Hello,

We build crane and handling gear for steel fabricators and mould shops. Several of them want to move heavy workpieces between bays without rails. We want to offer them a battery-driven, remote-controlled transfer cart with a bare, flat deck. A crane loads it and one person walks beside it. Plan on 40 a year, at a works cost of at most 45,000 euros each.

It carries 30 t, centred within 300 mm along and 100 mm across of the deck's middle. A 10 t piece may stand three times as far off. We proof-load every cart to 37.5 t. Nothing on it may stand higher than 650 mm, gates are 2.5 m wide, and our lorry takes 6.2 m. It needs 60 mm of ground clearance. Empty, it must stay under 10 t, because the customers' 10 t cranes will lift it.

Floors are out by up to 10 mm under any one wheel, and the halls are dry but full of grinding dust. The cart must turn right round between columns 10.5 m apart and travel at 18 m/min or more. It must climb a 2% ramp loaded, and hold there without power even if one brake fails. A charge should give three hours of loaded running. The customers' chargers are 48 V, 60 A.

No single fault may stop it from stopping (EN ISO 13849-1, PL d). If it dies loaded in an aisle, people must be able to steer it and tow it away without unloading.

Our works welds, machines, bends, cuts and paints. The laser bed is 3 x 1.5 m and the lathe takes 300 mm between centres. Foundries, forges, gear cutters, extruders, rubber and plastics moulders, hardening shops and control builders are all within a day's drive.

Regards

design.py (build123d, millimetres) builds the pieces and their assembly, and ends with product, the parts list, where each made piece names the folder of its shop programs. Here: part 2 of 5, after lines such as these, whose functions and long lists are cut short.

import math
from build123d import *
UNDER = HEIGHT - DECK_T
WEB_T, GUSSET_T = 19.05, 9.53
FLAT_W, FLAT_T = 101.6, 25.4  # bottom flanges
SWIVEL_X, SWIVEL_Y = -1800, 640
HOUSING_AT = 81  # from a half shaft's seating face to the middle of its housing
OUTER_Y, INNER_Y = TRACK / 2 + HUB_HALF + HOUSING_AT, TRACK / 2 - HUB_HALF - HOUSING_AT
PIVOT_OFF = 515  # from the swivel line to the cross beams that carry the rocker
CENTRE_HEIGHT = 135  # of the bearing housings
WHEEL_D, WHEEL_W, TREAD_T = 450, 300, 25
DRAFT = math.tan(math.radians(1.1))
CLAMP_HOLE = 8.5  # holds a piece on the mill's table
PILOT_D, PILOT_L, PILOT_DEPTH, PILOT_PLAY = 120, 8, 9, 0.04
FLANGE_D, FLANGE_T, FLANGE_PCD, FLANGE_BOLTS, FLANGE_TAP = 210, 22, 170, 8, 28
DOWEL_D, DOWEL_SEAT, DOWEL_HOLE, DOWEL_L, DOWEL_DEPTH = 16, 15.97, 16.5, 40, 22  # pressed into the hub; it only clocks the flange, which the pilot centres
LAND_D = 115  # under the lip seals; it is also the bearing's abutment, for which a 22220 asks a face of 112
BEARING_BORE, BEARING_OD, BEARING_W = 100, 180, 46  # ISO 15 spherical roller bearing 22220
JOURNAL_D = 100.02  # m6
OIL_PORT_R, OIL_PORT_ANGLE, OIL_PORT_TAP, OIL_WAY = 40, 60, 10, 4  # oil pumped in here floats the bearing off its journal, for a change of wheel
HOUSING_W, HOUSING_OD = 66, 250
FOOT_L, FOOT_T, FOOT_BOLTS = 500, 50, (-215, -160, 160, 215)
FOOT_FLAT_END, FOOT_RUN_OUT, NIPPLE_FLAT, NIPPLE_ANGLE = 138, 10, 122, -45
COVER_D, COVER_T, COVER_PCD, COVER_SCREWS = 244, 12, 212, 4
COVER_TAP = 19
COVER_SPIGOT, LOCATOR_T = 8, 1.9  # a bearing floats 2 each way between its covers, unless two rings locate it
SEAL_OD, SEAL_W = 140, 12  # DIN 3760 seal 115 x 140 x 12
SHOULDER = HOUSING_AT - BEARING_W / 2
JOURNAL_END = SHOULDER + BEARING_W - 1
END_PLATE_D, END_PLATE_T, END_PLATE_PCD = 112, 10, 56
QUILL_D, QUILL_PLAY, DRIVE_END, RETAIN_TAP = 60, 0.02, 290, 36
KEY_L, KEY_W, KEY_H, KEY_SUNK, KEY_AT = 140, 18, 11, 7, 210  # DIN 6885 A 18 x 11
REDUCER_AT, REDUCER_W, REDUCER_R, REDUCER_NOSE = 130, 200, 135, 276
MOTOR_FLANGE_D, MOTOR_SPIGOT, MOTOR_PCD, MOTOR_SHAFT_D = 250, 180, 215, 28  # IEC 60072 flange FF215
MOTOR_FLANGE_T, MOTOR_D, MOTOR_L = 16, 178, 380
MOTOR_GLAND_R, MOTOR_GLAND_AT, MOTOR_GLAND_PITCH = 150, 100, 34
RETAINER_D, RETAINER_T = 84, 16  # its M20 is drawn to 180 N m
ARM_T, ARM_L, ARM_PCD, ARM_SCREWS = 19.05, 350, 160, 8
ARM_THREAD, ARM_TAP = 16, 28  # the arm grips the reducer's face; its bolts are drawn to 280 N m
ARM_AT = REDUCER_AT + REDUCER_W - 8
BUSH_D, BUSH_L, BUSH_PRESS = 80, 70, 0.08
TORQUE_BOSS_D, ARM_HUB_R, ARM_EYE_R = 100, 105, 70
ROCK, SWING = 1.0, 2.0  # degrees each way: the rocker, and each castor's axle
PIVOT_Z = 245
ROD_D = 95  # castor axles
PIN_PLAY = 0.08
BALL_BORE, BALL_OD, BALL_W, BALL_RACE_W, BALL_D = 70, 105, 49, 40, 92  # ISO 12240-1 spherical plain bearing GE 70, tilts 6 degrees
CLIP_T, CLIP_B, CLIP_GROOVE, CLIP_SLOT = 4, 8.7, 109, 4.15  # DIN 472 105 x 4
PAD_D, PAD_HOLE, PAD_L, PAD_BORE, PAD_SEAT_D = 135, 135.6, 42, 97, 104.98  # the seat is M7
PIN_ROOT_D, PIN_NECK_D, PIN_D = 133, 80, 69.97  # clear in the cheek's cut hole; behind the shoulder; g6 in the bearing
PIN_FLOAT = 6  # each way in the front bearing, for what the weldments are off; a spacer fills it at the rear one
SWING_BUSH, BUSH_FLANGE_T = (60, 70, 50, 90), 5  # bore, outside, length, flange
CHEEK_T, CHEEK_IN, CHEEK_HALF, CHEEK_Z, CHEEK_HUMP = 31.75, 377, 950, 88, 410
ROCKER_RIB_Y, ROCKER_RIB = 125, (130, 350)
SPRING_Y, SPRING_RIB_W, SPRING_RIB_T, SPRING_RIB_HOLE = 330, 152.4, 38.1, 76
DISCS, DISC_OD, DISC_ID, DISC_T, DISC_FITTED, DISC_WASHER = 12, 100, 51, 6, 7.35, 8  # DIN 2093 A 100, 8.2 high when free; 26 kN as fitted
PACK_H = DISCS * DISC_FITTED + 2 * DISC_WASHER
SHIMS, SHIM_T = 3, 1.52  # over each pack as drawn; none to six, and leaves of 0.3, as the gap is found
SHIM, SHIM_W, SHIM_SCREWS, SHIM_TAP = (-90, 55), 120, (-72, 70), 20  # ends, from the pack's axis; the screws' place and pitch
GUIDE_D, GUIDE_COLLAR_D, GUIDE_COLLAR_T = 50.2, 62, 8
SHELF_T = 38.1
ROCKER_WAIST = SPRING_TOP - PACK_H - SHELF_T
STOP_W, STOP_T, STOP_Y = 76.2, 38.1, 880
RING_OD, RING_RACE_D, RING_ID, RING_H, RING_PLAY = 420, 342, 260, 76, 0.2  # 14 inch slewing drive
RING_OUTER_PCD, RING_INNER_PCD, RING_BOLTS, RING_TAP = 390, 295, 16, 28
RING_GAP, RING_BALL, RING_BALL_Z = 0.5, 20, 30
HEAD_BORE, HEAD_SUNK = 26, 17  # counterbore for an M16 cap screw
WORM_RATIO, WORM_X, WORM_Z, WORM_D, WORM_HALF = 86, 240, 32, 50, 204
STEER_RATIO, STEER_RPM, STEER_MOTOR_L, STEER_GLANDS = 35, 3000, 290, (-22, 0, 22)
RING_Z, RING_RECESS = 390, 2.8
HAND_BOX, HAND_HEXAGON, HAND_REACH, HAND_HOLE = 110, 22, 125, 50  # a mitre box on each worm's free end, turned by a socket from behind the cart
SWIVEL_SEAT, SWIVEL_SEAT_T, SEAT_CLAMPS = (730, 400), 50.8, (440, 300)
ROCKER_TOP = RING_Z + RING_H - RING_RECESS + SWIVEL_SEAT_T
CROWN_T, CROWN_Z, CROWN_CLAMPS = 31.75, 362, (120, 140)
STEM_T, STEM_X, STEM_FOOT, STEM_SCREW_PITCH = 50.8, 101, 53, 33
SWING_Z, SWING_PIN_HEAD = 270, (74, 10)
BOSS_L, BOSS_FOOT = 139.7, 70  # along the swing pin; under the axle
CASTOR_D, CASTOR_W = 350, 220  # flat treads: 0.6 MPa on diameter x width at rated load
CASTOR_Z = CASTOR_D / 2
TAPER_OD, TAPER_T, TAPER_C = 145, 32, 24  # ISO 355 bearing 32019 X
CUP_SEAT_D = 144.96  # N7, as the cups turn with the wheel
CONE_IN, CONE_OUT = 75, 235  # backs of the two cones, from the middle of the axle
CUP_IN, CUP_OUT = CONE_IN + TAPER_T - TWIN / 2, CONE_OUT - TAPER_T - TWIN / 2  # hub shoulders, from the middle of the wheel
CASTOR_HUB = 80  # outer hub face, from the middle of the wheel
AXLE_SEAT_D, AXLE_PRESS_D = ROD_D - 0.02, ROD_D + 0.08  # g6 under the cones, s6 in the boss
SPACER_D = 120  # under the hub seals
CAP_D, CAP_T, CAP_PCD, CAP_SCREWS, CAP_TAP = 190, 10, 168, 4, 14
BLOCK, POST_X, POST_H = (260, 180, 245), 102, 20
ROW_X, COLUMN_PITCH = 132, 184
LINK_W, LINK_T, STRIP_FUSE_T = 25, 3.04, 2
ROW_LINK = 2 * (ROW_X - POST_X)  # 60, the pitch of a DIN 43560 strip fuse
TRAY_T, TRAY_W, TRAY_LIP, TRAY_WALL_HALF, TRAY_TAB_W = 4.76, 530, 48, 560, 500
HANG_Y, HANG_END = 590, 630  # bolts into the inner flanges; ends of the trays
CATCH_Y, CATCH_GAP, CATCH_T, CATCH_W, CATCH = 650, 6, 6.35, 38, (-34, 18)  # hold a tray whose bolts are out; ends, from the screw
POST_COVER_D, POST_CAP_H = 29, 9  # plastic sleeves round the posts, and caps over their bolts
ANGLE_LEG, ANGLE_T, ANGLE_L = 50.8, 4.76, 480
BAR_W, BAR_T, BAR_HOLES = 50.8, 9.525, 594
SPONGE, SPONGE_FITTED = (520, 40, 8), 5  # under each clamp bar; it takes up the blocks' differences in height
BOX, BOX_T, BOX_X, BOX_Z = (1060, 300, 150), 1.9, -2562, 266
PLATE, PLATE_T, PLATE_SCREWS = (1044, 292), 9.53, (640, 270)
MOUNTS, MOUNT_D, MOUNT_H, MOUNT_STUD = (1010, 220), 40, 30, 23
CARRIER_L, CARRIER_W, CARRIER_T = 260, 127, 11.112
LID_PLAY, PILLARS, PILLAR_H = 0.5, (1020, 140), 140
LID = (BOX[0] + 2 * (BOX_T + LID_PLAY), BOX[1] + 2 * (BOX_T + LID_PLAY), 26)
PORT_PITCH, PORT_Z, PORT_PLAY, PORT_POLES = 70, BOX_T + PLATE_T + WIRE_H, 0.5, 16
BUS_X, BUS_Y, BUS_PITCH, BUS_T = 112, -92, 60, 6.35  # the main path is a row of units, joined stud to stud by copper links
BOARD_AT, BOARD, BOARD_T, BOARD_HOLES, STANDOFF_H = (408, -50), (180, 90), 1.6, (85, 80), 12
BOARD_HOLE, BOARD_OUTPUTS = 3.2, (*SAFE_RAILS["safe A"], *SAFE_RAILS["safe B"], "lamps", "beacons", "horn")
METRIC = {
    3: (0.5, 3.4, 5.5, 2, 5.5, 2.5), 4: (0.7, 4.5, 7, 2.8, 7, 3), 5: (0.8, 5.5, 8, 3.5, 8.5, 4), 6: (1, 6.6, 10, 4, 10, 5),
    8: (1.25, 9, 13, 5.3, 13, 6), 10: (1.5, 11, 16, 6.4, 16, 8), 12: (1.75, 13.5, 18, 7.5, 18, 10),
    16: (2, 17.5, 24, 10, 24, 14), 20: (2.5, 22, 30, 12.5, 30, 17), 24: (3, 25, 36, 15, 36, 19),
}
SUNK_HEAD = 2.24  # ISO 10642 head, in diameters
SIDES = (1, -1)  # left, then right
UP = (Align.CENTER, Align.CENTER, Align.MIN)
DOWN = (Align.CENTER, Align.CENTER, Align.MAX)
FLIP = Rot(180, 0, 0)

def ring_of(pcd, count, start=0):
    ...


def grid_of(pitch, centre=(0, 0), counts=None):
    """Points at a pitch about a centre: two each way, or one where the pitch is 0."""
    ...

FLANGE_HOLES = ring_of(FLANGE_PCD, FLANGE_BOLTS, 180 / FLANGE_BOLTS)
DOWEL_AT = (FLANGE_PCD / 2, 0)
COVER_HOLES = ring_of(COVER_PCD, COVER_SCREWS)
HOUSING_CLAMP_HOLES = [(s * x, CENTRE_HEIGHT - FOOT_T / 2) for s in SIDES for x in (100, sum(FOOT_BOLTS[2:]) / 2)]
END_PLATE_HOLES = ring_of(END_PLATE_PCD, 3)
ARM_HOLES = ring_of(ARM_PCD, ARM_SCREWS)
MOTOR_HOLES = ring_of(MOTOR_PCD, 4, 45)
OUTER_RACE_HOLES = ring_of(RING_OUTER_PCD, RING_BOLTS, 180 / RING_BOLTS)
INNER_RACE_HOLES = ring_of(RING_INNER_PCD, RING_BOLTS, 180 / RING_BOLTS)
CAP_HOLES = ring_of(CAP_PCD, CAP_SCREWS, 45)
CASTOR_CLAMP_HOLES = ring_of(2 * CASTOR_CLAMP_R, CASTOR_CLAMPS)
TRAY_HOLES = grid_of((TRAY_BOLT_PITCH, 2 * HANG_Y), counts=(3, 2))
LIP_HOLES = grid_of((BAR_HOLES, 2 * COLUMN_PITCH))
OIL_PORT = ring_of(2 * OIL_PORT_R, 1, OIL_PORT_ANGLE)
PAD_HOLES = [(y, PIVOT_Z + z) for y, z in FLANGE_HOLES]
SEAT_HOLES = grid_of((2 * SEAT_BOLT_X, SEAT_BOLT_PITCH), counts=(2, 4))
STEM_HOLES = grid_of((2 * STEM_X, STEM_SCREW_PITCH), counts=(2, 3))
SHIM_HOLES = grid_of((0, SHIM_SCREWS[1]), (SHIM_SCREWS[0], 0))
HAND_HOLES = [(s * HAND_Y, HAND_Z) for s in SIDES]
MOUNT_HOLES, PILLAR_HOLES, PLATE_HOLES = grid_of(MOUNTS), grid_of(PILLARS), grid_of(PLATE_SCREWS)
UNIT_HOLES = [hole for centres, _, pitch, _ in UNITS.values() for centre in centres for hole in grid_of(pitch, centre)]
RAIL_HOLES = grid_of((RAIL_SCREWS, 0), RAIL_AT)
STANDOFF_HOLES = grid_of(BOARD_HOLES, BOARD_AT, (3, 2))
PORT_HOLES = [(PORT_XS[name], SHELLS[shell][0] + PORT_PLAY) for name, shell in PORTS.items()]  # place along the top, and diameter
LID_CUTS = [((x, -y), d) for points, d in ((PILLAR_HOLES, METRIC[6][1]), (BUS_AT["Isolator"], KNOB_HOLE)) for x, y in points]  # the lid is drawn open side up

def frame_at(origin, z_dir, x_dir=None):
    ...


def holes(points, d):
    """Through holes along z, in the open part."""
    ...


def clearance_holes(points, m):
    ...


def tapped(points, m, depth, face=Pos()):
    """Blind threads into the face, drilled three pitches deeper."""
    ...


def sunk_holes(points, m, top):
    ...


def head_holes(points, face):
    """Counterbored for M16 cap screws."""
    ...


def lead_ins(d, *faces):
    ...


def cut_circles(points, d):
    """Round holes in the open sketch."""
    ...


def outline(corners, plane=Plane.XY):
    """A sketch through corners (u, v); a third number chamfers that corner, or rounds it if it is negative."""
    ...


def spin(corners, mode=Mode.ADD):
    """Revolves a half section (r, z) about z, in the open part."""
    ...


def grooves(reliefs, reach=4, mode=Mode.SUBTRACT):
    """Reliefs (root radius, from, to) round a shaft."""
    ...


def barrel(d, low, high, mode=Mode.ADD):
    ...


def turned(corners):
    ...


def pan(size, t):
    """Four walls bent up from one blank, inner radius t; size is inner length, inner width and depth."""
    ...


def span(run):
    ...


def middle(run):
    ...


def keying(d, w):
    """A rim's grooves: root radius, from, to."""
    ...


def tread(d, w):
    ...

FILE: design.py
# The lathe takes 300 between centres, so each axle is two flanged half shafts
def half_shaft(rest):
    """z = 0 is the face that bolts to the wheel."""
    return [(0, -PILOT_L), ((PILOT_D - PILOT_PLAY) / 2, -PILOT_L, 1), ((PILOT_D - PILOT_PLAY) / 2, 0), (FLANGE_D / 2, 0, 1), (FLANGE_D / 2, FLANGE_T, 1),
            (LAND_D / 2, FLANGE_T, -5), (LAND_D / 2, SHOULDER, 1), (JOURNAL_D / 2, SHOULDER), (JOURNAL_D / 2, JOURNAL_END, 1.5), *rest]


RELIEF_W, RELIEF_DEPTH = 3, 0.5
STUB_SHAFT = half_shaft([(0, JOURNAL_END)])
DRIVE_SHAFT = half_shaft([((QUILL_D - QUILL_PLAY) / 2, JOURNAL_END, -3), ((QUILL_D - QUILL_PLAY) / 2, DRIVE_END, 1.5), (0, DRIVE_END)])
JOURNAL_RELIEFS = [(BEARING_BORE / 2 - RELIEF_DEPTH, z, z + RELIEF_W) for z in (SHOULDER, HOUSING_AT - RELIEF_W / 2)]  # the second spreads the oil
OIL_MOUTH = Rot(0, 0, OIL_PORT_ANGLE) * frame_at((JOURNAL_D / 2, 0, HOUSING_AT), (1, 0, 0))
OIL_DEPTHS = JOURNAL_END - HOUSING_AT + OIL_WAY, JOURNAL_D / 2 - OIL_PORT_R  # along the shaft, and across
KEY_PLANE = frame_at((QUILL_D / 2 - KEY_SUNK, 0, KEY_AT), (1, 0, 0), (0, 0, 1))


def half_shaft_features():
    grooves(JOURNAL_RELIEFS)
    clearance_holes(FLANGE_HOLES, 16)
    holes([DOWEL_AT], DOWEL_HOLE)
    tapped(OIL_PORT, 8, OIL_PORT_TAP, Pos(0, 0, JOURNAL_END))
    for mouth, depth in zip((Pos(*OIL_PORT[0], JOURNAL_END), OIL_MOUTH), OIL_DEPTHS):
        with Locations(mouth):
            Cylinder(OIL_WAY / 2, depth, align=DOWN, mode=Mode.SUBTRACT)


def make_stub_shaft():
    with BuildPart() as shaft:
        spin(STUB_SHAFT)
        half_shaft_features()
        tapped(END_PLATE_HOLES, 10, COVER_TAP, Pos(0, 0, JOURNAL_END))
    return shaft.part


def make_drive_shaft():
    with BuildPart() as shaft:
        spin(DRIVE_SHAFT)
        half_shaft_features()
        tapped([(0, 0)], 20, RETAIN_TAP, Pos(0, 0, DRIVE_END))
        with BuildSketch(Plane(KEY_PLANE)):
            SlotOverall(KEY_L, KEY_W)
        extrude(amount=KEY_SUNK, mode=Mode.SUBTRACT)
    return shaft.part


FOOT_UNDER = CENTRE_HEIGHT - FOOT_T
FOOT_STOCK = 3.5
NIPPLE_AT = Rot(0, 0, NIPPLE_ANGLE) * frame_at((NIPPLE_FLAT, 0, 0), (1, 0, 0), (0, 0, 1))
NIPPLE_TAP, GREASE_WAY = 9, 5


def housing_casting():
    """The bore runs along z and the foot lies at +y; it is parted at z = 0."""
    r, end, top, under = HOUSING_OD / 2, FOOT_L / 2 + FOOT_STOCK, CENTRE_HEIGHT + FOOT_STOCK, FOOT_UNDER - FOOT_STOCK
    with BuildPart() as casting:
        with BuildSketch() as parting:
            add(outline([(r, 0), (r, under, -12), (end, under), (end, top), (-end, top), (-end, under), (-r, under, -12), (-r, 0)]))
            Circle(r)
        extrude(amount=HOUSING_W / 2, taper=math.degrees(math.atan(DRAFT)))
        mirror(about=Plane.XY)
    return casting.part


def make_bearing_housing():
    reach = FOOT_L / 2 + 20
    with BuildPart() as housing:
        add(housing_casting())
        with BuildSketch():  # the foot is milled on its sole, its ends and under the bolt heads
            with Locations((0, CENTRE_HEIGHT + 10)):
                Rectangle(2 * reach, 20)
            with GridLocations(FOOT_L + 20, 0, 2, 1), Locations((0, CENTRE_HEIGHT - FOOT_T / 2)):
                Rectangle(20, 2 * FOOT_T)
            with GridLocations(2 * reach, 0, 2, 1), Locations((0, FOOT_UNDER - FOOT_RUN_OUT)):
                SlotCenterToCenter(2 * (reach - FOOT_FLAT_END), 2 * FOOT_RUN_OUT)
        extrude(amount=HOUSING_W, both=True, mode=Mode.SUBTRACT)
        half, bore = HOUSING_W / 2, BEARING_OD / 2
        spin([(0, -half), (bore + 1, -half), (bore, 1 - half), (bore, half - 1), (bore + 1, half), (0, half)], Mode.SUBTRACT)
        holes(HOUSING_CLAMP_HOLES, CLAMP_HOLE)
        for face in (Pos(0, 0, half), FLIP * Pos(0, 0, half)):
            tapped(COVER_HOLES, 10, COVER_TAP, face)
        with Locations(*[frame_at((x, CENTRE_HEIGHT, 0), (0, 1, 0)) for x in FOOT_BOLTS]):
            Cylinder(METRIC[24][1] / 2, FOOT_T, align=DOWN, mode=Mode.SUBTRACT)
        with Locations(NIPPLE_AT):  # grease goes to the groove in the bearing's outer ring
            Box(2 * HOUSING_W, 80, 10, align=UP, mode=Mode.SUBTRACT)
            Cylinder(5, NIPPLE_TAP, align=DOWN, mode=Mode.SUBTRACT)
            Cylinder(4.5, NIPPLE_TAP + 3, align=DOWN, mode=Mode.SUBTRACT)
            Cylinder(GREASE_WAY / 2, NIPPLE_FLAT - bore + 1, align=DOWN, mode=Mode.SUBTRACT)
    return housing.part


# Bearing covers and hub caps are bedded in flange sealant, which is not drawn
SPIGOT_R, SPIGOT_IN = BEARING_OD / 2 - 0.04, 81
SEAL_AT = COVER_T - 4  # the lip behind the seal
SEAL_COVER = [(SPIGOT_IN, -COVER_SPIGOT), (SPIGOT_R, -COVER_SPIGOT, 1), (SPIGOT_R, 0), (COVER_D / 2, 0), (COVER_D / 2, COVER_T, 1),
              (LAND_D / 2 + 2, COVER_T, 0.5), (LAND_D / 2 + 2, SEAL_AT), (SEAL_OD / 2, SEAL_AT), (SEAL_OD / 2, -5, 1), (SPIGOT_IN, -5)]
END_COVER = [(SPIGOT_IN, -COVER_SPIGOT, 0.5), (SPIGOT_R, -COVER_SPIGOT, 1), (SPIGOT_R, 0), (COVER_D / 2, 0), (COVER_D / 2, COVER_T, 1),
             (0, COVER_T), (0, 5), (SPIGOT_IN, 5, -2)]
END_PLATE = [(0, 0), (END_PLATE_D / 2, 0, 0.5), (END_PLATE_D / 2, END_PLATE_T, 1), (0, END_PLATE_T)]
SLEEVE_L = REDUCER_AT - SHOULDER - BEARING_W
SEAL_SLEEVE = [(QUILL_D / 2, 0, 3), (LAND_D / 2, 0, 1), (LAND_D / 2, SLEEVE_L, 2), (QUILL_D / 2, SLEEVE_L, 0.5)]
RETAINER = [(11, 0, 0.5), (RETAINER_D / 2, 0, 0.5), (RETAINER_D / 2, RETAINER_T, 1), (11, RETAINER_T, 0.5)]


def make_seal_cover():
    with BuildPart() as cover:
        spin(SEAL_COVER)
        sunk_holes(COVER_HOLES, 10, COVER_T)
    return cover.part


def make_end_cover():
    with BuildPart() as cover:
        spin(END_COVER)
        sunk_holes(COVER_HOLES, 10, COVER_T)
    return cover.part


def make_end_plate():
    with BuildPart() as plate:
        spin(END_PLATE)
        sunk_holes(END_PLATE_HOLES, 10, END_PLATE_T)
    return plate.part


def make_locating_ring():
    with BuildPart() as ring:
        with BuildSketch():
            Circle(BEARING_OD / 2 - 0.4)
            Circle(SPIGOT_IN, mode=Mode.SUBTRACT)
        extrude(amount=LOCATOR_T)
    return ring.part


def make_seal_sleeve():
    return turned(SEAL_SLEEVE)


def make_retainer():
    return turned(RETAINER)


def make_torque_arm():
    with BuildPart() as arm:
        with BuildSketch():
            lean = math.degrees(math.asin((ARM_HUB_R - ARM_EYE_R) / ARM_L))  # the flanks touch the hub and the eye
            tangent = Vector(0, 1).rotate(Axis.Z, lean)
            touches = ((0, ARM_HUB_R, -1), (0, ARM_HUB_R, 1), (-ARM_L, ARM_EYE_R, 1), (-ARM_L, ARM_EYE_R, -1))
            Polygon(*[(x + r * tangent.X, s * r * tangent.Y) for x, r, s in touches], align=None)
            Circle(ARM_HUB_R)
            with Locations((-ARM_L, 0)):
                Circle(ARM_EYE_R)
            cut_circles([(0, 0)], 104)
            cut_circles([(-ARM_L, 0)], TORQUE_BOSS_D + 0.4)
        extrude(amount=ARM_T)
        clearance_holes(ARM_HOLES, ARM_THREAD)
    return arm.part


def torque_boss_section(stock=0):
    """As long as the bush; stock lies in the bore until it is welded in."""
    bore, half = BUSH_D / 2 - stock, BUSH_L / 2
    return [(bore, -half, 1 + stock), (TORQUE_BOSS_D / 2, -half, 1), (TORQUE_BOSS_D / 2, half, 1), (bore, half, 1 + stock)]


def make_torque_boss():
    return turned(torque_boss_section())


# ================================================================ rocker
# Nothing that fits is welded: the pins, the pads and the swivel seats are finished loose, and bolted on.
# The rocker hangs on two spherical plain bearings, so that no bore has to be in line with another.
def stop_height(reach, gap, angle):
    """Of a corner over its pivot, so that it closes the gap at that angle."""
    return (gap - reach * math.sin(math.radians(angle))) / math.cos(math.radians(angle))


CHEEK_EAR = PIVOT_Z + stop_height(CHEEK_HALF, UNDER - STOP_T - PIVOT_Z, ROCK)
PAD_SEAT, PAD_CLIP = [(WEB_T + way * BALL_RACE_W) / 2 for way in (-1, 1)]  # the bearing stands in the plane of the web
PIVOT_PAD = [(PAD_BORE / 2, -FLANGE_T), (FLANGE_D / 2, -FLANGE_T, 1), (FLANGE_D / 2, 0, 1), (PAD_D / 2, 0), (PAD_D / 2, PAD_L, 1.5),
             (PAD_SEAT_D / 2, PAD_L, 1), (PAD_SEAT_D / 2, PAD_SEAT), (PAD_BORE / 2, PAD_SEAT)]
PAD_GROOVE = (CLIP_GROOVE / 2, PAD_CLIP, PAD_CLIP + CLIP_SLOT)
PIN_BALL = PIVOT_OFF - CHEEK_IN  # along a pin, from its flange's seating face
PIN_SHOULDER, PIN_END, PIN_CONE = PIN_BALL - BALL_W / 2 - PIN_FLOAT, PIN_BALL + BALL_W / 2 - 1, (45, 90)
PIVOT_PIN = [(0, -FLANGE_T), (FLANGE_D / 2, -FLANGE_T, 1), (FLANGE_D / 2, 0, 1), (PIN_ROOT_D / 2, 0, -1), (PIN_ROOT_D / 2, PIN_CONE[0]),
             (PIN_NECK_D / 2, PIN_CONE[1], -20), (PIN_NECK_D / 2, PIN_SHOULDER, 0.5), (PIN_D / 2, PIN_SHOULDER), (PIN_D / 2, PIN_END, 2), (0, PIN_END)]
PIN_RELIEF, PIN_RELIEF_R = (BALL_BORE / 2 - 1.2, PIN_SHOULDER, PIN_SHOULDER + RELIEF_W), 1  # round in its corners
PIVOT_SPACER = [(BALL_BORE / 2 + 0.1, 0, 0.5), (PIN_NECK_D / 2, 0, 0.5), (PIN_NECK_D / 2, PIN_FLOAT, 0.5), (BALL_BORE / 2 + 0.1, PIN_FLOAT, 0.5)]
GUIDE_TOP, GUIDE_BORE = PACK_H + GUIDE_COLLAR_T, METRIC[16][1]
GUIDE_SLEEVE = [(GUIDE_BORE / 2, 0), (GUIDE_D / 2, 0, 2), (GUIDE_D / 2, PACK_H), (GUIDE_COLLAR_D / 2, PACK_H, 0.5), (GUIDE_COLLAR_D / 2, GUIDE_TOP, 1),
                (HEAD_BORE / 2, GUIDE_TOP), (HEAD_BORE / 2, GUIDE_TOP - HEAD_SUNK), (GUIDE_BORE / 2, GUIDE_TOP - HEAD_SUNK)]


def make_rocker_cheek():
    inner, outer = [SWIVEL_Y + s * (SWIVEL_SEAT[1] / 2 + 10) for s in (-1, 1)]
    half = [(350, CHEEK_Z, -100), (CHEEK_HALF, CHEEK_EAR - 115, -20), (CHEEK_HALF, CHEEK_EAR), (outer + 15, CHEEK_EAR, -10), (outer, ROCKER_TOP),
            (inner, ROCKER_TOP), (inner - 15, ROCKER_WAIST, -20), (250, ROCKER_WAIST, -40), (130, CHEEK_HUMP, -60)]
    with BuildPart() as cheek:
        with BuildSketch():
            add(outline(half + [(-y, *rest) for y, *rest in reversed(half)]))
            cut_circles([(0, PIVOT_Z)], PAD_HOLE)
            cut_circles(HAND_HOLES, HAND_HOLE)
        extrude(amount=CHEEK_T / 2, both=True)
        holes(PAD_HOLES, 16)
    return cheek.part


def make_rocker_rib():
    with BuildPart() as rib:
        with BuildSketch():
            with Locations((0, middle(ROCKER_RIB))):
                Rectangle(2 * CHEEK_IN, span(ROCKER_RIB))
            cut_circles(grid_of((360, 0), (0, middle(ROCKER_RIB))), 110)
        extrude(amount=WEB_T / 2, both=True)
    return rib.part


SEAT_RIB_X = CHEEK_IN - FLAT_W / 2
SEAT_RIB_HOLES = [(y, SEAT_RIB_X - x) for x, y in SEAT_HOLES if x > 0]
SEAT_STEP_X = CHEEK_IN - FLAT_W - 2
RING_INNER_OD, RECESS_IN = RING_RACE_D - 2 * RING_GAP, RING_ID - 10


def make_seat_rib():
    """A ledge on the cheek, which the swivel seat bears up against."""
    with BuildPart() as rib:
        Box(SWIVEL_SEAT[1], FLAT_W, FLAT_T, align=UP)
        holes(SEAT_RIB_HOLES, 16)
    return rib.part


def make_swivel_seat():
    with BuildPart() as seat:
        Box(*SWIVEL_SEAT, SWIVEL_SEAT_T, align=UP)
        with Locations(*[(s * SWIVEL_SEAT[0] / 2, 0, SWIVEL_SEAT_T) for s in SIDES]):
            Box(SWIVEL_SEAT[0] - 2 * SEAT_STEP_X, SWIVEL_SEAT[1], FLAT_T, align=DOWN, mode=Mode.SUBTRACT)
        with BuildSketch():  # seats and centres the slewing drive
            Circle((RING_INNER_OD + RING_PLAY) / 2)
            Circle(RECESS_IN / 2, mode=Mode.SUBTRACT)
        extrude(amount=RING_RECESS, mode=Mode.SUBTRACT)
        head_holes(INNER_RACE_HOLES, Pos(0, 0, SWIVEL_SEAT_T))
        clearance_holes(SEAT_HOLES, 16)
        holes(grid_of(SEAT_CLAMPS), CLAMP_HOLE)
    return seat.part


def make_spring_shelf():
    with BuildPart() as shelf:
        Box(FLAT_W, FLAT_W, SHELF_T, align=UP)
        holes([(0, 0)], 16)
    return shelf.part


def make_pivot_pad():
    """Holds a spherical bearing between a shoulder and a circlip; z = 0 bears on the web."""
    with BuildPart() as pad:
        spin(PIVOT_PAD)
        grooves([PAD_GROOVE], -4)
        clearance_holes(FLANGE_HOLES, 16)
    return pad.part


def rod_ends(half):
    for face in (Pos(0, 0, half), FLIP * Pos(0, 0, half)):
        tapped(END_PLATE_HOLES, 10, COVER_TAP, face)


def make_pivot_pin():
    """A trunnion; z = 0 bears on the inside of a cheek."""
    root, low, high = PIN_RELIEF
    with BuildPart() as pin:
        spin(PIVOT_PIN)
        spin([(root, low, -PIN_RELIEF_R), (PIN_NECK_D / 2, low), (PIN_NECK_D / 2, high), (root, high, -PIN_RELIEF_R)], Mode.SUBTRACT)
        clearance_holes(FLANGE_HOLES, 16)
        tapped([(0, 0)], 20, RETAIN_TAP, Pos(0, 0, PIN_END))
    return pin.part


def make_pivot_spacer():
    return turned(PIVOT_SPACER)


def make_spring_shim():
    """Slides in round a guide's collar once the rocker is pinned and level; the captive pack does not press on it yet."""
    with BuildPart() as shim:
        with BuildSketch():
            with Locations((middle(SHIM), 0)):
                RectangleRounded(span(SHIM), SHIM_W, 4)
            with Locations((SHIM[1], 0)):
                SlotCenterToCenter(2 * SHIM[1], SPRING_RIB_HOLE, mode=Mode.SUBTRACT)
            cut_circles(SHIM_HOLES, METRIC[8][1])
        extrude(amount=SHIM_T)
    return shim.part


def make_guide_sleeve():
    """Its screw draws the pack down to its fitted height on the bench; the collar keeps it there."""
    return turned(GUIDE_SLEEVE)


# ================================================================ castors
CROWN_FACE = RING_Z - CROWN_Z
CROWN_SPIGOT = RING_RACE_D + 2 * RING_GAP - RING_PLAY


def make_castor_crown():
    with BuildPart() as crown:
        barrel(RING_OD, 0, CROWN_FACE)
        barrel(CROWN_SPIGOT, 0, CROWN_T)
        chamfer(crown.edges().group_by(Axis.Z)[-1], 1)
        head_holes(OUTER_RACE_HOLES, FLIP)
        clearance_holes(STEM_HOLES, 16)
        holes(grid_of(CROWN_CLAMPS), CLAMP_HOLE)
    return crown.part


STEM = (-STEM_FOOT, CROWN_Z - SWING_Z)
STEM_HEAD = frame_at((STEM[1], 0, 0), (1, 0, 0), (0, 0, 1))
STEM_TAPS = grid_of((0, STEM_SCREW_PITCH), counts=(1, 3))
SWING_PIN_D = SWING_BUSH[0]


def make_castor_stem():
    """Two of them hang from the crown as a fork. Origin on the pin, with x upward."""
    with BuildPart() as stem:
        with Locations((middle(STEM), 0, 0)):
            Box(span(STEM), FLAT_W, STEM_T)
        holes([(0, 0)], SWING_PIN_D)
        lead_ins(SWING_PIN_D, Pos(0, 0, STEM_T / 2))
        tapped(STEM_TAPS, 16, RING_TAP, STEM_HEAD)
    return stem.part


BOSS_PIN = SWING_Z - CASTOR_Z
BOSS = (-BOSS_FOOT, BOSS_PIN + round(stop_height(FLAT_W / 2, CROWN_Z - SWING_Z, SWING), 2))
BOSS_FACES = [frame_at((BOSS_PIN, s * BOSS_L / 2, 0), (0, s, 0)) for s in SIDES]


def make_axle_boss():
    """Swings in the fork, so that both twins carry alike; its top stops on the crown. Origin on the axle, with x upward."""
    with BuildPart() as boss:
        with Locations((middle(BOSS), 0, 0)):
            Box(span(BOSS), BOSS_L, FLAT_W)
        holes([(0, 0)], ROD_D)
        lead_ins(ROD_D, Pos(0, 0, FLAT_W / 2), FLIP * Pos(0, 0, FLAT_W / 2))
        with Locations(BOSS_FACES[0]):
            Hole(SWING_BUSH[1] / 2)
        lead_ins(SWING_BUSH[1], *BOSS_FACES)
    return boss.part


FORK_HALF = STEM_X + STEM_T / 2
SWING_PIN_L = 2 * FORK_HALF + 0.5
SWING_PIN = [(0, -SWING_PIN_HEAD[1]), (SWING_PIN_HEAD[0] / 2, -SWING_PIN_HEAD[1], 1), (SWING_PIN_HEAD[0] / 2, 0), ((SWING_PIN_D - PIN_PLAY) / 2, 0),
             ((SWING_PIN_D - PIN_PLAY) / 2, SWING_PIN_L, 2), (0, SWING_PIN_L)]
SPACER_L = CONE_IN - FLAT_W / 2
AXLE_SPACER = [(ROD_D / 2, 0, 1), (SPACER_D / 2, 0, 1), (SPACER_D / 2, SPACER_L, 1), (ROD_D / 2, SPACER_L, 1)]
PRESS_END = FLAT_W / 2 - 1
HUB_CAP = [(65, -8, 0.5), (CUP_SEAT_D / 2 - 0.04, -8, 1), (CUP_SEAT_D / 2 - 0.04, 0), (CAP_D / 2, 0), (CAP_D / 2, CAP_T, 1), (0, CAP_T), (0, 3), (65, 3, -2)]


def make_swing_pin():
    with BuildPart() as pin:
        spin(SWING_PIN)
        tapped([(0, 0)], 20, RETAIN_TAP, Pos(0, 0, SWING_PIN_L))
    return pin.part


def make_castor_axle():
    """The bearings' play is set by shims under the end plates, which are not drawn"""
    with BuildPart() as axle:
        barrel(AXLE_SEAT_D, -CONE_OUT, CONE_OUT)
        barrel(AXLE_PRESS_D, -PRESS_END, PRESS_END)
        rod_ends(CONE_OUT)
    return axle.part


def make_axle_spacer():
    return turned(AXLE_SPACER)


CASTOR_CORE_R, HUB_LAND_R = CASTOR_D / 2 - TREAD_T, 66


def castor_core_casting(stock=0):
    """Half section with +z outboard; stock lies on the faces and in the bearing bores."""
    edge, hub, bore = CASTOR_W / 2 + stock, CASTOR_HUB + stock, CUP_SEAT_D / 2 - stock
    rim, lean = CASTOR_CORE_R - edge * DRAFT, 1 if stock else 0  # the bores are cast with draft, from the parting at z = 0
    outer, inner = CUP_OUT + stock, CUP_IN - stock
    return [(CASTOR_CORE_R, 0), (rim, edge), (130 + stock / 20, edge), (126, 10, -8), (101, 10, -8), (98 - stock / 15, hub),
            (bore + lean / 2, hub), (bore - lean / 2, outer), (HUB_LAND_R + outer * DRAFT, outer), (HUB_LAND_R, 0),
            (HUB_LAND_R - inner * DRAFT, inner), (bore - lean / 2, inner), (bore + lean / 2, -edge),
            (98 - stock / 15, -edge), (100, -70, -8), (126, -70, -8), (128 + stock / 15, -edge), (rim, -edge)]


def make_castor_core():
    with BuildPart() as core:
        spin(castor_core_casting())
        grooves(keying(CASTOR_D, CASTOR_W), 10)
        lead_ins(CUP_SEAT_D, Pos(0, 0, CASTOR_HUB), FLIP * Pos(0, 0, CASTOR_W / 2))
        tapped(CAP_HOLES, 8, CAP_TAP, Pos(0, 0, CASTOR_HUB))
        holes(CASTOR_CLAMP_HOLES, CLAMP_HOLE)
    return core.part


def make_castor_tread():
    return tread(CASTOR_D, CASTOR_W)


def make_hub_cap():
    with BuildPart() as cap:
        spin(HUB_CAP)
        clearance_holes(CAP_HOLES, 8)
        holes([(0, 0)], 10)  # M10 x 1 grease nipple
    return cap.part


# ================================================================ battery trays and electrical box
TRAY_DEPTH = BLOCK[2] + SPONGE_FITTED


def make_battery_tray():
    """z = 0 is the floor that the blocks stand on; the walls run along y."""
    t, w, lip = TRAY_T, TRAY_W / 2, TRAY_W / 2 + TRAY_T + TRAY_LIP
    inside = [(w, 0, -t), (w, TRAY_DEPTH, -2 * t), (lip, TRAY_DEPTH), (lip, TRAY_DEPTH - t), (w + t, TRAY_DEPTH - t, -t), (w + t, -t, -2 * t)]
    with BuildPart() as tray:
        extrude(outline(inside + [(-x, *rest) for x, *rest in reversed(inside)], Plane.XZ), amount=TRAY_WALL_HALF, both=True)
        Box(TRAY_TAB_W, 2 * HANG_END, t, align=DOWN)
        clearance_holes(TRAY_HOLES, 12)
        clearance_holes(LIP_HOLES, 8)
    return tray.part


def make_tray_stop():
    leg, t = ANGLE_LEG, ANGLE_T
    with BuildPart() as stop:
        extrude(outline([(0, 0), (leg, 0), (leg, t), (t, t), (t, leg), (0, leg)], Plane.YZ), amount=ANGLE_L / 2, both=True)
    return stop.part

def make_tray_catch():
    """Loosened and turned a quarter on its screw, it lets the tray go; z = 0 bears on its spacer."""
    with BuildPart() as catch:
        with Locations((0, middle(CATCH), 0)):
            Box(CATCH_W, span(CATCH), CATCH_T, align=UP)
        sunk_holes([(0, 0)], 10, CATCH_T)
    return catch.part


BAR_L = TRAY_W + 2 * TRAY_T + 2 * TRAY_LIP


def make_clamp_bar():
    with BuildPart() as bar:
        Box(BAR_L, BAR_W, BAR_T, align=UP)
        clearance_holes(grid_of((BAR_HOLES, 0)), 8)
    return bar.part


def link(pitch, t=LINK_T):
    with BuildPart() as strap:
        with BuildSketch():
            SlotCenterToCenter(pitch, LINK_W)
            cut_circles(grid_of((pitch, 0)), METRIC[8][1])
        extrude(amount=t)
    return strap.part


def make_long_link():
    return link(COLUMN_PITCH)


def make_short_link():
    return link(ROW_LINK)


def make_bus_link():
    return link(BUS_PITCH, BUS_T)


CARRIER_Y = INNER_Y - (WEB_T + CARRIER_W) / 2
CARRIER_HOLES = grid_of((MOUNTS[1], 0), (0, MOUNTS[0] / 2 - CARRIER_Y))


def make_box_carrier():
    """Stands out from a tail web."""
    with BuildPart() as bar:
        Box(CARRIER_L, CARRIER_W, CARRIER_T, align=UP)
        clearance_holes(CARRIER_HOLES, 8)
    return bar.part


def make_electrical_box():
    """Its corners, like its lid's, are welded shut; the beads are not drawn."""
    with BuildPart() as box:
        add(pan(BOX, BOX_T))
        clearance_holes(MOUNT_HOLES, 8)
        clearance_holes(PLATE_HOLES, 6)
        for x, d in PORT_HOLES:
            with Locations(frame_at((x, BOX[1] / 2, PORT_Z), (0, 1, 0))):
                Cylinder(d / 2, BOX_T, align=UP, mode=Mode.SUBTRACT)
    return box.part


def make_box_lid():
    """The cart's service door. Its edge seal is not drawn"""
    with BuildPart() as lid:
        add(pan(LID, BOX_T))
        for centre, d in LID_CUTS:
            holes([centre], d)
    return lid.part


def make_mounting_plate():
    """Spreads the controllers' heat into the box's back."""
    with BuildPart() as plate:
        with BuildSketch():
            RectangleRounded(*PLATE, 6)
        extrude(amount=PLATE_T)
        clearance_holes(MOUNT_HOLES, 8)
        holes(PILLAR_HOLES + PLATE_HOLES, 6)
        holes(UNIT_HOLES + RAIL_HOLES, 5)
        holes(STANDOFF_HOLES, 3)
    return plate.part


def make_output_board():
    with BuildPart() as board:
        with BuildSketch():
            Rectangle(*BOARD)
            cut_circles(grid_of(BOARD_HOLES, counts=(3, 2)), BOARD_HOLE)
        extrude(amount=BOARD_T)
    return board.part


# ================================================================ bought: fasteners
def hexagon(across_flats, low, high, mode=Mode.ADD):
    with BuildSketch(Plane.XY.offset(low)) as six:
        RegularPolygon(across_flats / 2, 6, major_radius=False)
    extrude(six.sketch, amount=high - low, mode=mode)


def make_bolt(m, length):
    with BuildPart() as bolt:
        hexagon(METRIC[m][2], 0, METRIC[m][3])
        barrel(m, -length, 0)
    return bolt.part


def make_cap_screw(m, length):
    with BuildPart() as screw:
        barrel(METRIC[m][4], 0, m)
        barrel(m, -length, 0)
        hexagon(METRIC[m][5], 0.45 * m, m, Mode.SUBTRACT)
    return screw.part


def make_sunk_screw(m, length):
    head = SUNK_HEAD * m / 2
    with BuildPart() as screw:
        spin([(0, 0), (head, 0), (m / 2, m / 2 - head), (m / 2, -length), (0, -length)])
        hexagon(METRIC[m][5] - (2 if m > 8 else 1), -0.44 * m, 0, Mode.SUBTRACT)
    return screw.part


def make_round_screw(m, length, head, height):
    with BuildPart() as screw:
        spin([(0, -length), (m / 2, -length), (m / 2, 0), (head / 2, 0), (head / 2, height, -0.7 * height), (0, height)])
        hexagon(0.6 * m, 0.3 * height, height, Mode.SUBTRACT)
    return screw.part


# Screws from M10 up are class 10.9. All that go into tapped holes are set with thread locker, which is not drawn
SCREWS = {  # standard, thread, length
    "Flange bolt": ("ISO4017", 16, 45), "Foot bolt": ("ISO4017", 24, 80), "Cover screw": ("ISO10642", 10, 25),
    "Pin bolt": ("ISO4017", 20, 40), "Retainer bolt": ("ISO4017", 20, 80), "Arm bolt": ("ISO4017", ARM_THREAD, 45),
    "Torque pin": ("ISO4017", 20, 150), "Motor screw": ("ISO4762", 12, 30), "Inner race screw": ("ISO4762", 16, 55),
    "Outer race bolt": ("ISO4762", 16, 35), "Guide screw": ("ISO4762", 16, 120), "Cap bolt": ("ISO4017", 8, 20),
    "Tray bolt": ("ISO4017", 12, 25), "Clamp bolt": ("ISO4017", 8, 25), "Mount bolt": ("ISO4017", 8, 20),
    "Unit screw": ("ISO4762", 5, 16), "Panel screw": ("ISO7380", 5, 10), "Switch screw": ("ISO7380", 5, 12),
    "Board screw": ("ISO7380", 3, 6), "Lid screw": ("ISO7380", 6, 10), "Hood screw": ("ISO10642", 6, 45),
    "Tail box screw": ("ISO4762", 6, 20), "Connector screw": ("ISO4762", 6, 45), "Plate screw": ("ISO7380", 6, 10), "Shim bolt": ("ISO4017", 8, 20),
}
BUTTON_HEADS = {3: (5.7, 1.65), 5: (9.5, 2.75), 6: (10.5, 3.3)}
NUTS = {"Torque pin nut": ("ISO7040", 20, 18, 6), "Lock nut": ("ISO7040", 8, 6.8, 2.4), "Lamp nut": ("ISO7040", 6, 5.2, 1.8),
        "Stud nut": ("ISO7040", 8, 6.8, 2.4)}
WASHER_T = 4


def make_screw(name):
    standard, m, length = SCREWS[name]
    if standard == "ISO7380":
        return make_round_screw(m, length, *BUTTON_HEADS[m])
    return {"ISO4017": make_bolt, "ISO4762": make_cap_screw, "ISO10642": make_sunk_screw}[standard](m, length)


def make_nut(name):
    _, m, height, insert = NUTS[name]
    with BuildPart() as nut:
        hexagon(METRIC[m][2], 0, height)
        barrel(0.94 * METRIC[m][2], height, height + insert)
        Hole(m / 2)
    return nut.part


def make_tube(d, bore, length):
    return turned([(bore / 2, 0), (d / 2, 0), (d / 2, length), (bore / 2, length)])


POST_BOLT_REACH = 14


def make_post_bolt():
    """z = 0 is the underside of its captive spring washer."""
    with BuildPart() as bolt:
        barrel(8, -POST_BOLT_REACH, 0)
        barrel(14.8, 0, 2)
        hexagon(METRIC[8][2], 2, 2 + METRIC[8][3])
    return bolt.part


def make_post_cap():
    """Grips a post bolt's head; z = 0 lies on the link."""
    with BuildPart() as cap:
        barrel(POST_COVER_D, 0, POST_CAP_H)
        barrel(15.2, 0, 2, Mode.SUBTRACT)
        hexagon(METRIC[8][2], 2, 2 + METRIC[8][3], Mode.SUBTRACT)
    return cap.part


def make_dowel():
    return turned([(0, 0), (DOWEL_D / 2, 0, 1.6), (DOWEL_D / 2, DOWEL_L, 1.6), (0, DOWEL_L)])


def make_key():
    with BuildPart() as key:
        with BuildSketch():
            SlotOverall(KEY_L, KEY_W)
        extrude(amount=KEY_H)
        chamfer(key.edges().group_by(Axis.Z)[0] + key.edges().group_by(Axis.Z)[-1], 0.5)
    return key.part


def make_grease_nipple():
    with BuildPart() as nipple:
        spin([(0, -5.5), (5, -5.5, 0.6), (5, 0), (3, 3), (2.45, 4.4), (2.45, 5.8), (3.25, 6.8), (3.25, 7.9), (1.6, 10.5), (0, 10.5)])
        hexagon(11, 0, 3)
        barrel(2.5, -5.5, 3, Mode.SUBTRACT)
    return nipple.part


STANDOFFS = {"Standoff": (3, STANDOFF_H, 6, 6), "Lid pillar": (6, PILLAR_H, 9, 12)}  # thread, height, stud, depth of the tapped end


def make_standoff(name):
    m, height, stud, depth = STANDOFFS[name]
    with BuildPart() as standoff:
        hexagon(METRIC[m][2], 0, height)
        barrel(m, -stud, 0)
        barrel(m, height - depth, height, Mode.SUBTRACT)
    return standoff.part


# ================================================================ bought: bearings, seals and springs
RACE_R = 81  # of the sphere in the 22220's outer ring


def make_roller_outer_ring():
    """z = 0 is the middle."""
    with BuildPart() as ring:
        spin([(RACE_R - 6, -BEARING_W / 2), (BEARING_OD / 2, -BEARING_W / 2, 2), (BEARING_OD / 2, BEARING_W / 2, 2), (RACE_R - 6, BEARING_W / 2)])
        Sphere(RACE_R, mode=Mode.SUBTRACT)
        spin([(BEARING_OD / 2 - 1.5, -4), (BEARING_OD / 2, -4), (BEARING_OD / 2, 4), (BEARING_OD / 2 - 1.5, 4)], Mode.SUBTRACT)
    return ring.part


def make_roller_inner_ring():
    """With its two rows of rollers, drawn as bands."""
    half = BEARING_W / 2
    row = [(62, 1.5), (RACE_R, 1.5), (RACE_R, half - 2), (59, half - 4), (59, half), (BEARING_BORE / 2, half, 2)]
    with BuildPart() as ring:
        spin(row + [(r, -z, *rest) for r, z, *rest in reversed(row)])
        Sphere(RACE_R - 0.04, mode=Mode.INTERSECT)
    return ring.part


TAPER_APEX, TAPER_ANGLE = -217, 16


def cup_race(z):
    return (z - TAPER_APEX) * math.tan(math.radians(TAPER_ANGLE))


def make_taper_cup():
    """z = 0 is the cup's back."""
    return turned([(cup_race(0), 0), (TAPER_OD / 2, 0, 2), (TAPER_OD / 2, TAPER_C), (cup_race(TAPER_C), TAPER_C)])


def make_taper_cone():
    """With its rollers, drawn as a band; its back is at z = TAPER_T."""
    return turned([(ROD_D / 2, 0, 0.5), (54, 0), (54, 3), (cup_race(2) - 0.04, 2), (cup_race(TAPER_C - 1) - 0.04, TAPER_C - 1),
                   (60, TAPER_C + 3), (60, TAPER_T), (ROD_D / 2, TAPER_T, 2)])


def make_flanged_bush(bore, d, length, flange):
    """z = 0 is the underside of the flange."""
    tip = BUSH_FLANGE_T - length
    return turned([(bore / 2, tip, 0.5), (d / 2, tip, 1), (d / 2, 0), (flange / 2, 0), (flange / 2, BUSH_FLANGE_T), (bore / 2, BUSH_FLANGE_T, 1.5)])


def make_pivot_race():
    """The spherical plain bearing's outer ring; z = 0 is the middle."""
    half = BALL_RACE_W / 2
    with BuildPart() as ring:
        spin([(BALL_BORE / 2, -half), (BALL_OD / 2, -half, 1), (BALL_OD / 2, half, 1), (BALL_BORE / 2, half)])
        Sphere(BALL_D / 2, mode=Mode.SUBTRACT)
    return ring.part


def make_pivot_ball():
    half = BALL_W / 2
    with BuildPart() as ring:
        spin([(BALL_BORE / 2, -half, 1), (BALL_OD / 2, -half), (BALL_OD / 2, half), (BALL_BORE / 2, half, 1)])
        Sphere(BALL_D / 2 - 0.04, mode=Mode.INTERSECT)
    return ring.part


def make_circlip():
    """Sprung into its groove; it thins toward the gap, at -y."""
    r = CLIP_GROOVE / 2
    with BuildPart() as ring:
        with BuildSketch():
            Circle(r)
            cut_circles([(0, -0.2 * CLIP_B)], 2 * (r - 0.8 * CLIP_B))
            with Locations((0, -r)):
                RectangleRounded(32, 23, 2)  # lugs
                Rectangle(12, 30, mode=Mode.SUBTRACT)
            Circle(r, mode=Mode.INTERSECT)
            cut_circles(grid_of((22, 0), (0, 6.5 - r)), 3.5)  # for the pliers
        extrude(amount=CLIP_T)
    return ring.part


def make_lip_seal(d, od):
    """The air side lies on z = 0."""
    r, h, w = d / 2, (od - d) / 2, SEAL_W
    case = [(0.93, 0), (1, 0.1), (1, 0.9), (0.93, 1), (0.76, 1), (0.72, 0.28)]
    lip = [(0.3, 0.28), (0.3, 0.56), (0.4, 0.66), (0.36, 0.88), (0.23, 0.95), (0, 0.72), (0.205, 0.28), (0.22, 0)]
    return turned([(r + a * h, b * w) for a, b in case] + [(r + a * w, b * w) for a, b in lip])


# The slewing drive stands on its output face, z = 0. Its worm lies along y; the gearmotor goes on either end, and the mitre box on the other.
WORM_ENDS = {s: frame_at((WORM_X, s * WORM_HALF, WORM_Z), (0, s, 0), (-s, 0, 0)) for s in SIDES}  # the flange faces
MITRE = (20, 35)  # a mitre gear's small and large radius; its teeth are not drawn
WORM_WHEEL_R, RING_TOP, CASE_R, CASE_TOP = WORM_X - WORM_D / 2, 56, 235, 70
STEER_GLAND_Y, STEER_GLAND_L = 20, 8


def make_slewing_outer_ring():
    """The worm wheel, whose teeth are not drawn."""
    bore, teeth = RING_RACE_D / 2 + RING_GAP, WORM_WHEEL_R - 0.1
    with BuildPart() as ring:
        spin([(bore, 0, 0.5), (RING_OD / 2, 0, 1), (RING_OD / 2, 14), (teeth, 14), (teeth, RING_TOP, 1), (bore, RING_TOP)])
        with Locations((0, 0, RING_BALL_Z)):
            Torus(RING_RACE_D / 2, RING_BALL / 2 + 0.05, mode=Mode.SUBTRACT)
        tapped(OUTER_RACE_HOLES, 16, RING_TAP, FLIP)
    return ring.part


def make_slewing_inner_ring():
    """With the case, and its balls drawn as a band."""
    with BuildPart() as ring:
        barrel(2 * CASE_R, 2, CASE_TOP)
        with Locations((WORM_X, 0, 2)):
            Box(80, 2 * WORM_HALF, CASE_TOP - 2, align=UP)
        spin([(0, 0), (RING_OD / 2 + 1, 0), (RING_OD / 2 + 1, 12), (WORM_WHEEL_R + 6, 12), (WORM_WHEEL_R + 6, RING_TOP + 3), (0, RING_TOP + 3)], Mode.SUBTRACT)
        barrel(RING_INNER_OD, 10, RING_H)
        with Locations((0, 0, RING_BALL_Z)):
            Torus(RING_RACE_D / 2, RING_BALL / 2)
        barrel(RING_ID, 0, RING_H, Mode.SUBTRACT)
        with Locations(WORM_ENDS[1]):
            Cylinder(WORM_D / 2 + 0.05, 2 * WORM_HALF, align=DOWN, mode=Mode.SUBTRACT)
        tapped(INNER_RACE_HOLES, 16, RING_TAP, Pos(0, 0, RING_H))
    return ring.part


def make_steering_worm():
    """Along z from the gearmotor's flange face, with the gearmotor's output shaft and a mitre gear."""
    apex = -2 * WORM_HALF - HAND_BOX / 2
    with BuildPart() as worm:
        spin([(0, apex + MITRE[0]), *[(r, apex + r) for r in MITRE], (12.5, apex + MITRE[1]), (12.5, 60), (0, 60)])
        for low, high in ((0.1 - 2 * WORM_HALF, 36 - 2 * WORM_HALF), (-WORM_HALF - 55, -WORM_HALF + 55), (-36, -0.1)):  # bearing, thread, bearing
            barrel(WORM_D, low, high)
    return worm.part


def make_hand_gear_case():
    """Origin in the middle; the hand shaft lies along z, and the worm comes in from +x."""
    half = HAND_BOX / 2
    with BuildPart() as case:
        Box(HAND_BOX, HAND_BOX, HAND_BOX)
        fillet(case.edges().filter_by(Axis.Z), 6)
        barrel(60, half, HAND_REACH - 35)
        Box(*[2 * MITRE[1] + 10] * 3, mode=Mode.SUBTRACT)
        barrel(25.1, 4.9 - half, HAND_REACH, Mode.SUBTRACT)
        with Locations(frame_at((0, 0, 0), (1, 0, 0))):
            Cylinder(12.55, half, align=UP, mode=Mode.SUBTRACT)
    return case.part


def make_hand_shaft():
    end, neck = 5 - HAND_BOX / 2, HAND_REACH - 30
    with BuildPart() as shaft:
        spin([(0, end), (12.5, end), (12.5, MITRE[0]), *[(r - 0.2, r) for r in MITRE], (12.5, MITRE[1]), (12.5, neck), (0, neck)])
        hexagon(HAND_HEXAGON, neck, HAND_REACH)
        chamfer(shaft.edges().group_by(Axis.Z)[-1], 1)
    return shaft.part


def make_steering_motor():
    """Planetary gearbox, motor and encoder cap."""
    end = STEER_MOTOR_L - STEER_GLAND_L
    with BuildPart() as motor:
        spin([(0, 0), (57.5, 0, 2), (57.5, 115, 2), (55, 115), (55, end - 30, 2), (45, end - 30), (45, end, 3), (0, end)])
        barrel(25.1, 0, 60.1, Mode.SUBTRACT)
        with Locations(*[(x, STEER_GLAND_Y, end) for x in STEER_GLANDS]):
            Cylinder(9, STEER_GLAND_L, align=UP)
    return motor.part


def make_spring_pack():
    """Discs stacked face to face between two hard washers, at their fitted height."""
    inner, outer, cone = DISC_ID / 2, DISC_OD / 2, DISC_FITTED - DISC_T
    with BuildPart() as pack:
        spin([(inner, 0), (outer, 0), (outer, PACK_H), (inner, PACK_H)])
        for k in range(DISCS + 1):
            z = DISC_WASHER + k * DISC_FITTED
            mouth, tip = (outer, inner + 2) if k % 2 else (inner, outer - 2)
            spin([(tip, z), (mouth, z - cone * (k > 0)), (mouth, z + cone * (k < DISCS))], Mode.SUBTRACT)
    return pack.part


def make_rubber_mount():
    with BuildPart() as mount:
        barrel(MOUNT_D, 0, MOUNT_H)
        barrel(8, 0, 10, Mode.SUBTRACT)
        barrel(8, MOUNT_H, MOUNT_H + MOUNT_STUD)
    return mount.part


# ================================================================ bought: reducer and brake motor
# The reducer's z is its hollow shaft, with z = 0 in the middle; the motor lies along +x.
HOLLOW_D, GEAR_R, ARM_FACE = 85, 116, ARM_AT - REDUCER_AT - REDUCER_W / 2
CASE_INSIDE = ARM_FACE - ARM_TAP - 6  # the arm's tapped holes stay blind to the oil
INPUT = frame_at((REDUCER_NOSE, 0, 0), (1, 0, 0), (0, 0, 1))  # the motor's flange face


def reducer_outline(inset):
    r, nose = REDUCER_R - inset, 246 - inset
    return outline([(-r, -r, 1 - r), (90, -r, -60), (nose, 30 - r, -20), (nose, r - 30, -20), (90, r, -60), (-r, r, 1 - r)])


def make_reducer_case():
    with BuildPart() as case:
        extrude(reducer_outline(0), amount=ARM_FACE - 8, both=True)
        fillet(case.edges().group_by(Axis.Z)[0] + case.edges().group_by(Axis.Z)[-1], 10)
        barrel(200, -ARM_FACE, ARM_FACE)
        with Locations((165, 0, 0)):
            Cylinder(48, 2 * ARM_FACE - 6)  # covers of the second stage
        with Locations(INPUT):
            Cylinder(80, 32, align=DOWN)
            Cylinder(MOTOR_FLANGE_D / 2, 15, align=DOWN)
            Cylinder(MOTOR_SPIGOT / 2, 5, align=DOWN, mode=Mode.SUBTRACT)
            Cylinder(25.1, 60, align=DOWN, mode=Mode.SUBTRACT)
            with Locations((0, 0, -22)):
                Cylinder(31.1, 16.2, mode=Mode.SUBTRACT)
            with Locations(*MOTOR_HOLES):
                Cylinder(6, 15, align=DOWN, mode=Mode.SUBTRACT)
        extrude(reducer_outline(14), amount=CASE_INSIDE, both=True, mode=Mode.SUBTRACT)
        Hole(HOLLOW_D / 2 + 0.05)
        with Locations(*[(*p, ARM_FACE) for p in ARM_HOLES]):
            Cylinder(ARM_THREAD / 2, ARM_TAP, align=DOWN, mode=Mode.SUBTRACT)
    return case.part


def make_reducer_output():
    with BuildPart() as shaft:
        barrel(HOLLOW_D, -REDUCER_W / 2, REDUCER_W / 2)
        barrel(2 * GEAR_R, -28, 28)
        barrel(110, 0.1 - CASE_INSIDE, CASE_INSIDE - 0.1)
        Hole(QUILL_D / 2)
        Box(QUILL_D / 2 + 4.4, KEY_W, REDUCER_W, align=(Align.MIN, Align.CENTER, Align.CENTER), mode=Mode.SUBTRACT)
    return shaft.part


def make_reducer_input():
    """Built like the motor, along z from its flange face."""
    tip = GEAR_R + 0.2 - REDUCER_NOSE
    with BuildPart() as shaft:
        barrel(24, tip, -80)  # the first pinion
        barrel(50, -100, -6)
        barrel(62, -30, -14)  # its bearing
        barrel(MOTOR_SHAFT_D, -64, -6, Mode.SUBTRACT)
        with Locations((0, 0, -6)):
            Box(MOTOR_SHAFT_D / 2 + 3.3, 8, 58, align=(Align.MIN, Align.CENTER, Align.MAX), mode=Mode.SUBTRACT)
    return shaft.part


def make_motor_stator():
    """z = 0 is the flange face; the terminal box is at +x."""
    with BuildPart() as stator:
        barrel(MOTOR_SPIGOT - 0.04, -4, 0)
        barrel(MOTOR_FLANGE_D, 0, MOTOR_FLANGE_T)
        barrel(MOTOR_D - 20, 0, MOTOR_L)
        barrel(MOTOR_D - 3, MOTOR_L - 20, MOTOR_L)
        with Locations((0, 0, MOTOR_FLANGE_T)), PolarLocations(MOTOR_D / 2 - 7, 20):
            Box(14, 4, MOTOR_L - MOTOR_FLANGE_T - 40, align=UP)
        with Locations((MOTOR_GLAND_R - 26, 0, MOTOR_GLAND_AT + 20)):
            Box(100, 116, 110, align=UP)
        with Locations((MOTOR_GLAND_R, 0, MOTOR_GLAND_AT)), GridLocations(0, MOTOR_GLAND_PITCH, 1, 3):
            Cylinder(13, 20, align=UP)
        barrel(120, 40, MOTOR_L - 26, Mode.SUBTRACT)
        Hole(15.05)
        clearance_holes(MOTOR_HOLES, 12)
    return stator.part


def make_motor_rotor():
    with BuildPart() as rotor:
        barrel(MOTOR_SHAFT_D, -60, -4)
        barrel(30, -4, MOTOR_L)
        barrel(118, 60, MOTOR_L - 90)  # armature
        barrel(80, MOTOR_L - 90, MOTOR_L - 26.1)  # commutator
        barrel(50, 40.1, 60)
        barrel(25, MOTOR_L, MOTOR_L + 100)
        with Locations((0, 0, -10)):
            Box(MOTOR_SHAFT_D / 2 + 3, 8, 45, align=(Align.MIN, Align.CENTER, Align.MAX))  # key
    return rotor.part


BRAKE_OD, BRAKE_L, BRAKE_PINS, FAN_AT = 148, 55, ring_of(132, 3, 60), 80


def make_brake_disc():
    """The brake's parts stand on the motor's end shield, z = 0."""
    return turned([(12.5, 0), (59, 0), (59, 10), (21, 10), (21, 25), (12.5, 25)])


def make_brake_plate():
    with BuildPart() as plate:
        barrel(BRAKE_OD - 1, 10, 18)
        Hole(21.5)
        holes(BRAKE_PINS, 11.4)
    return plate.part
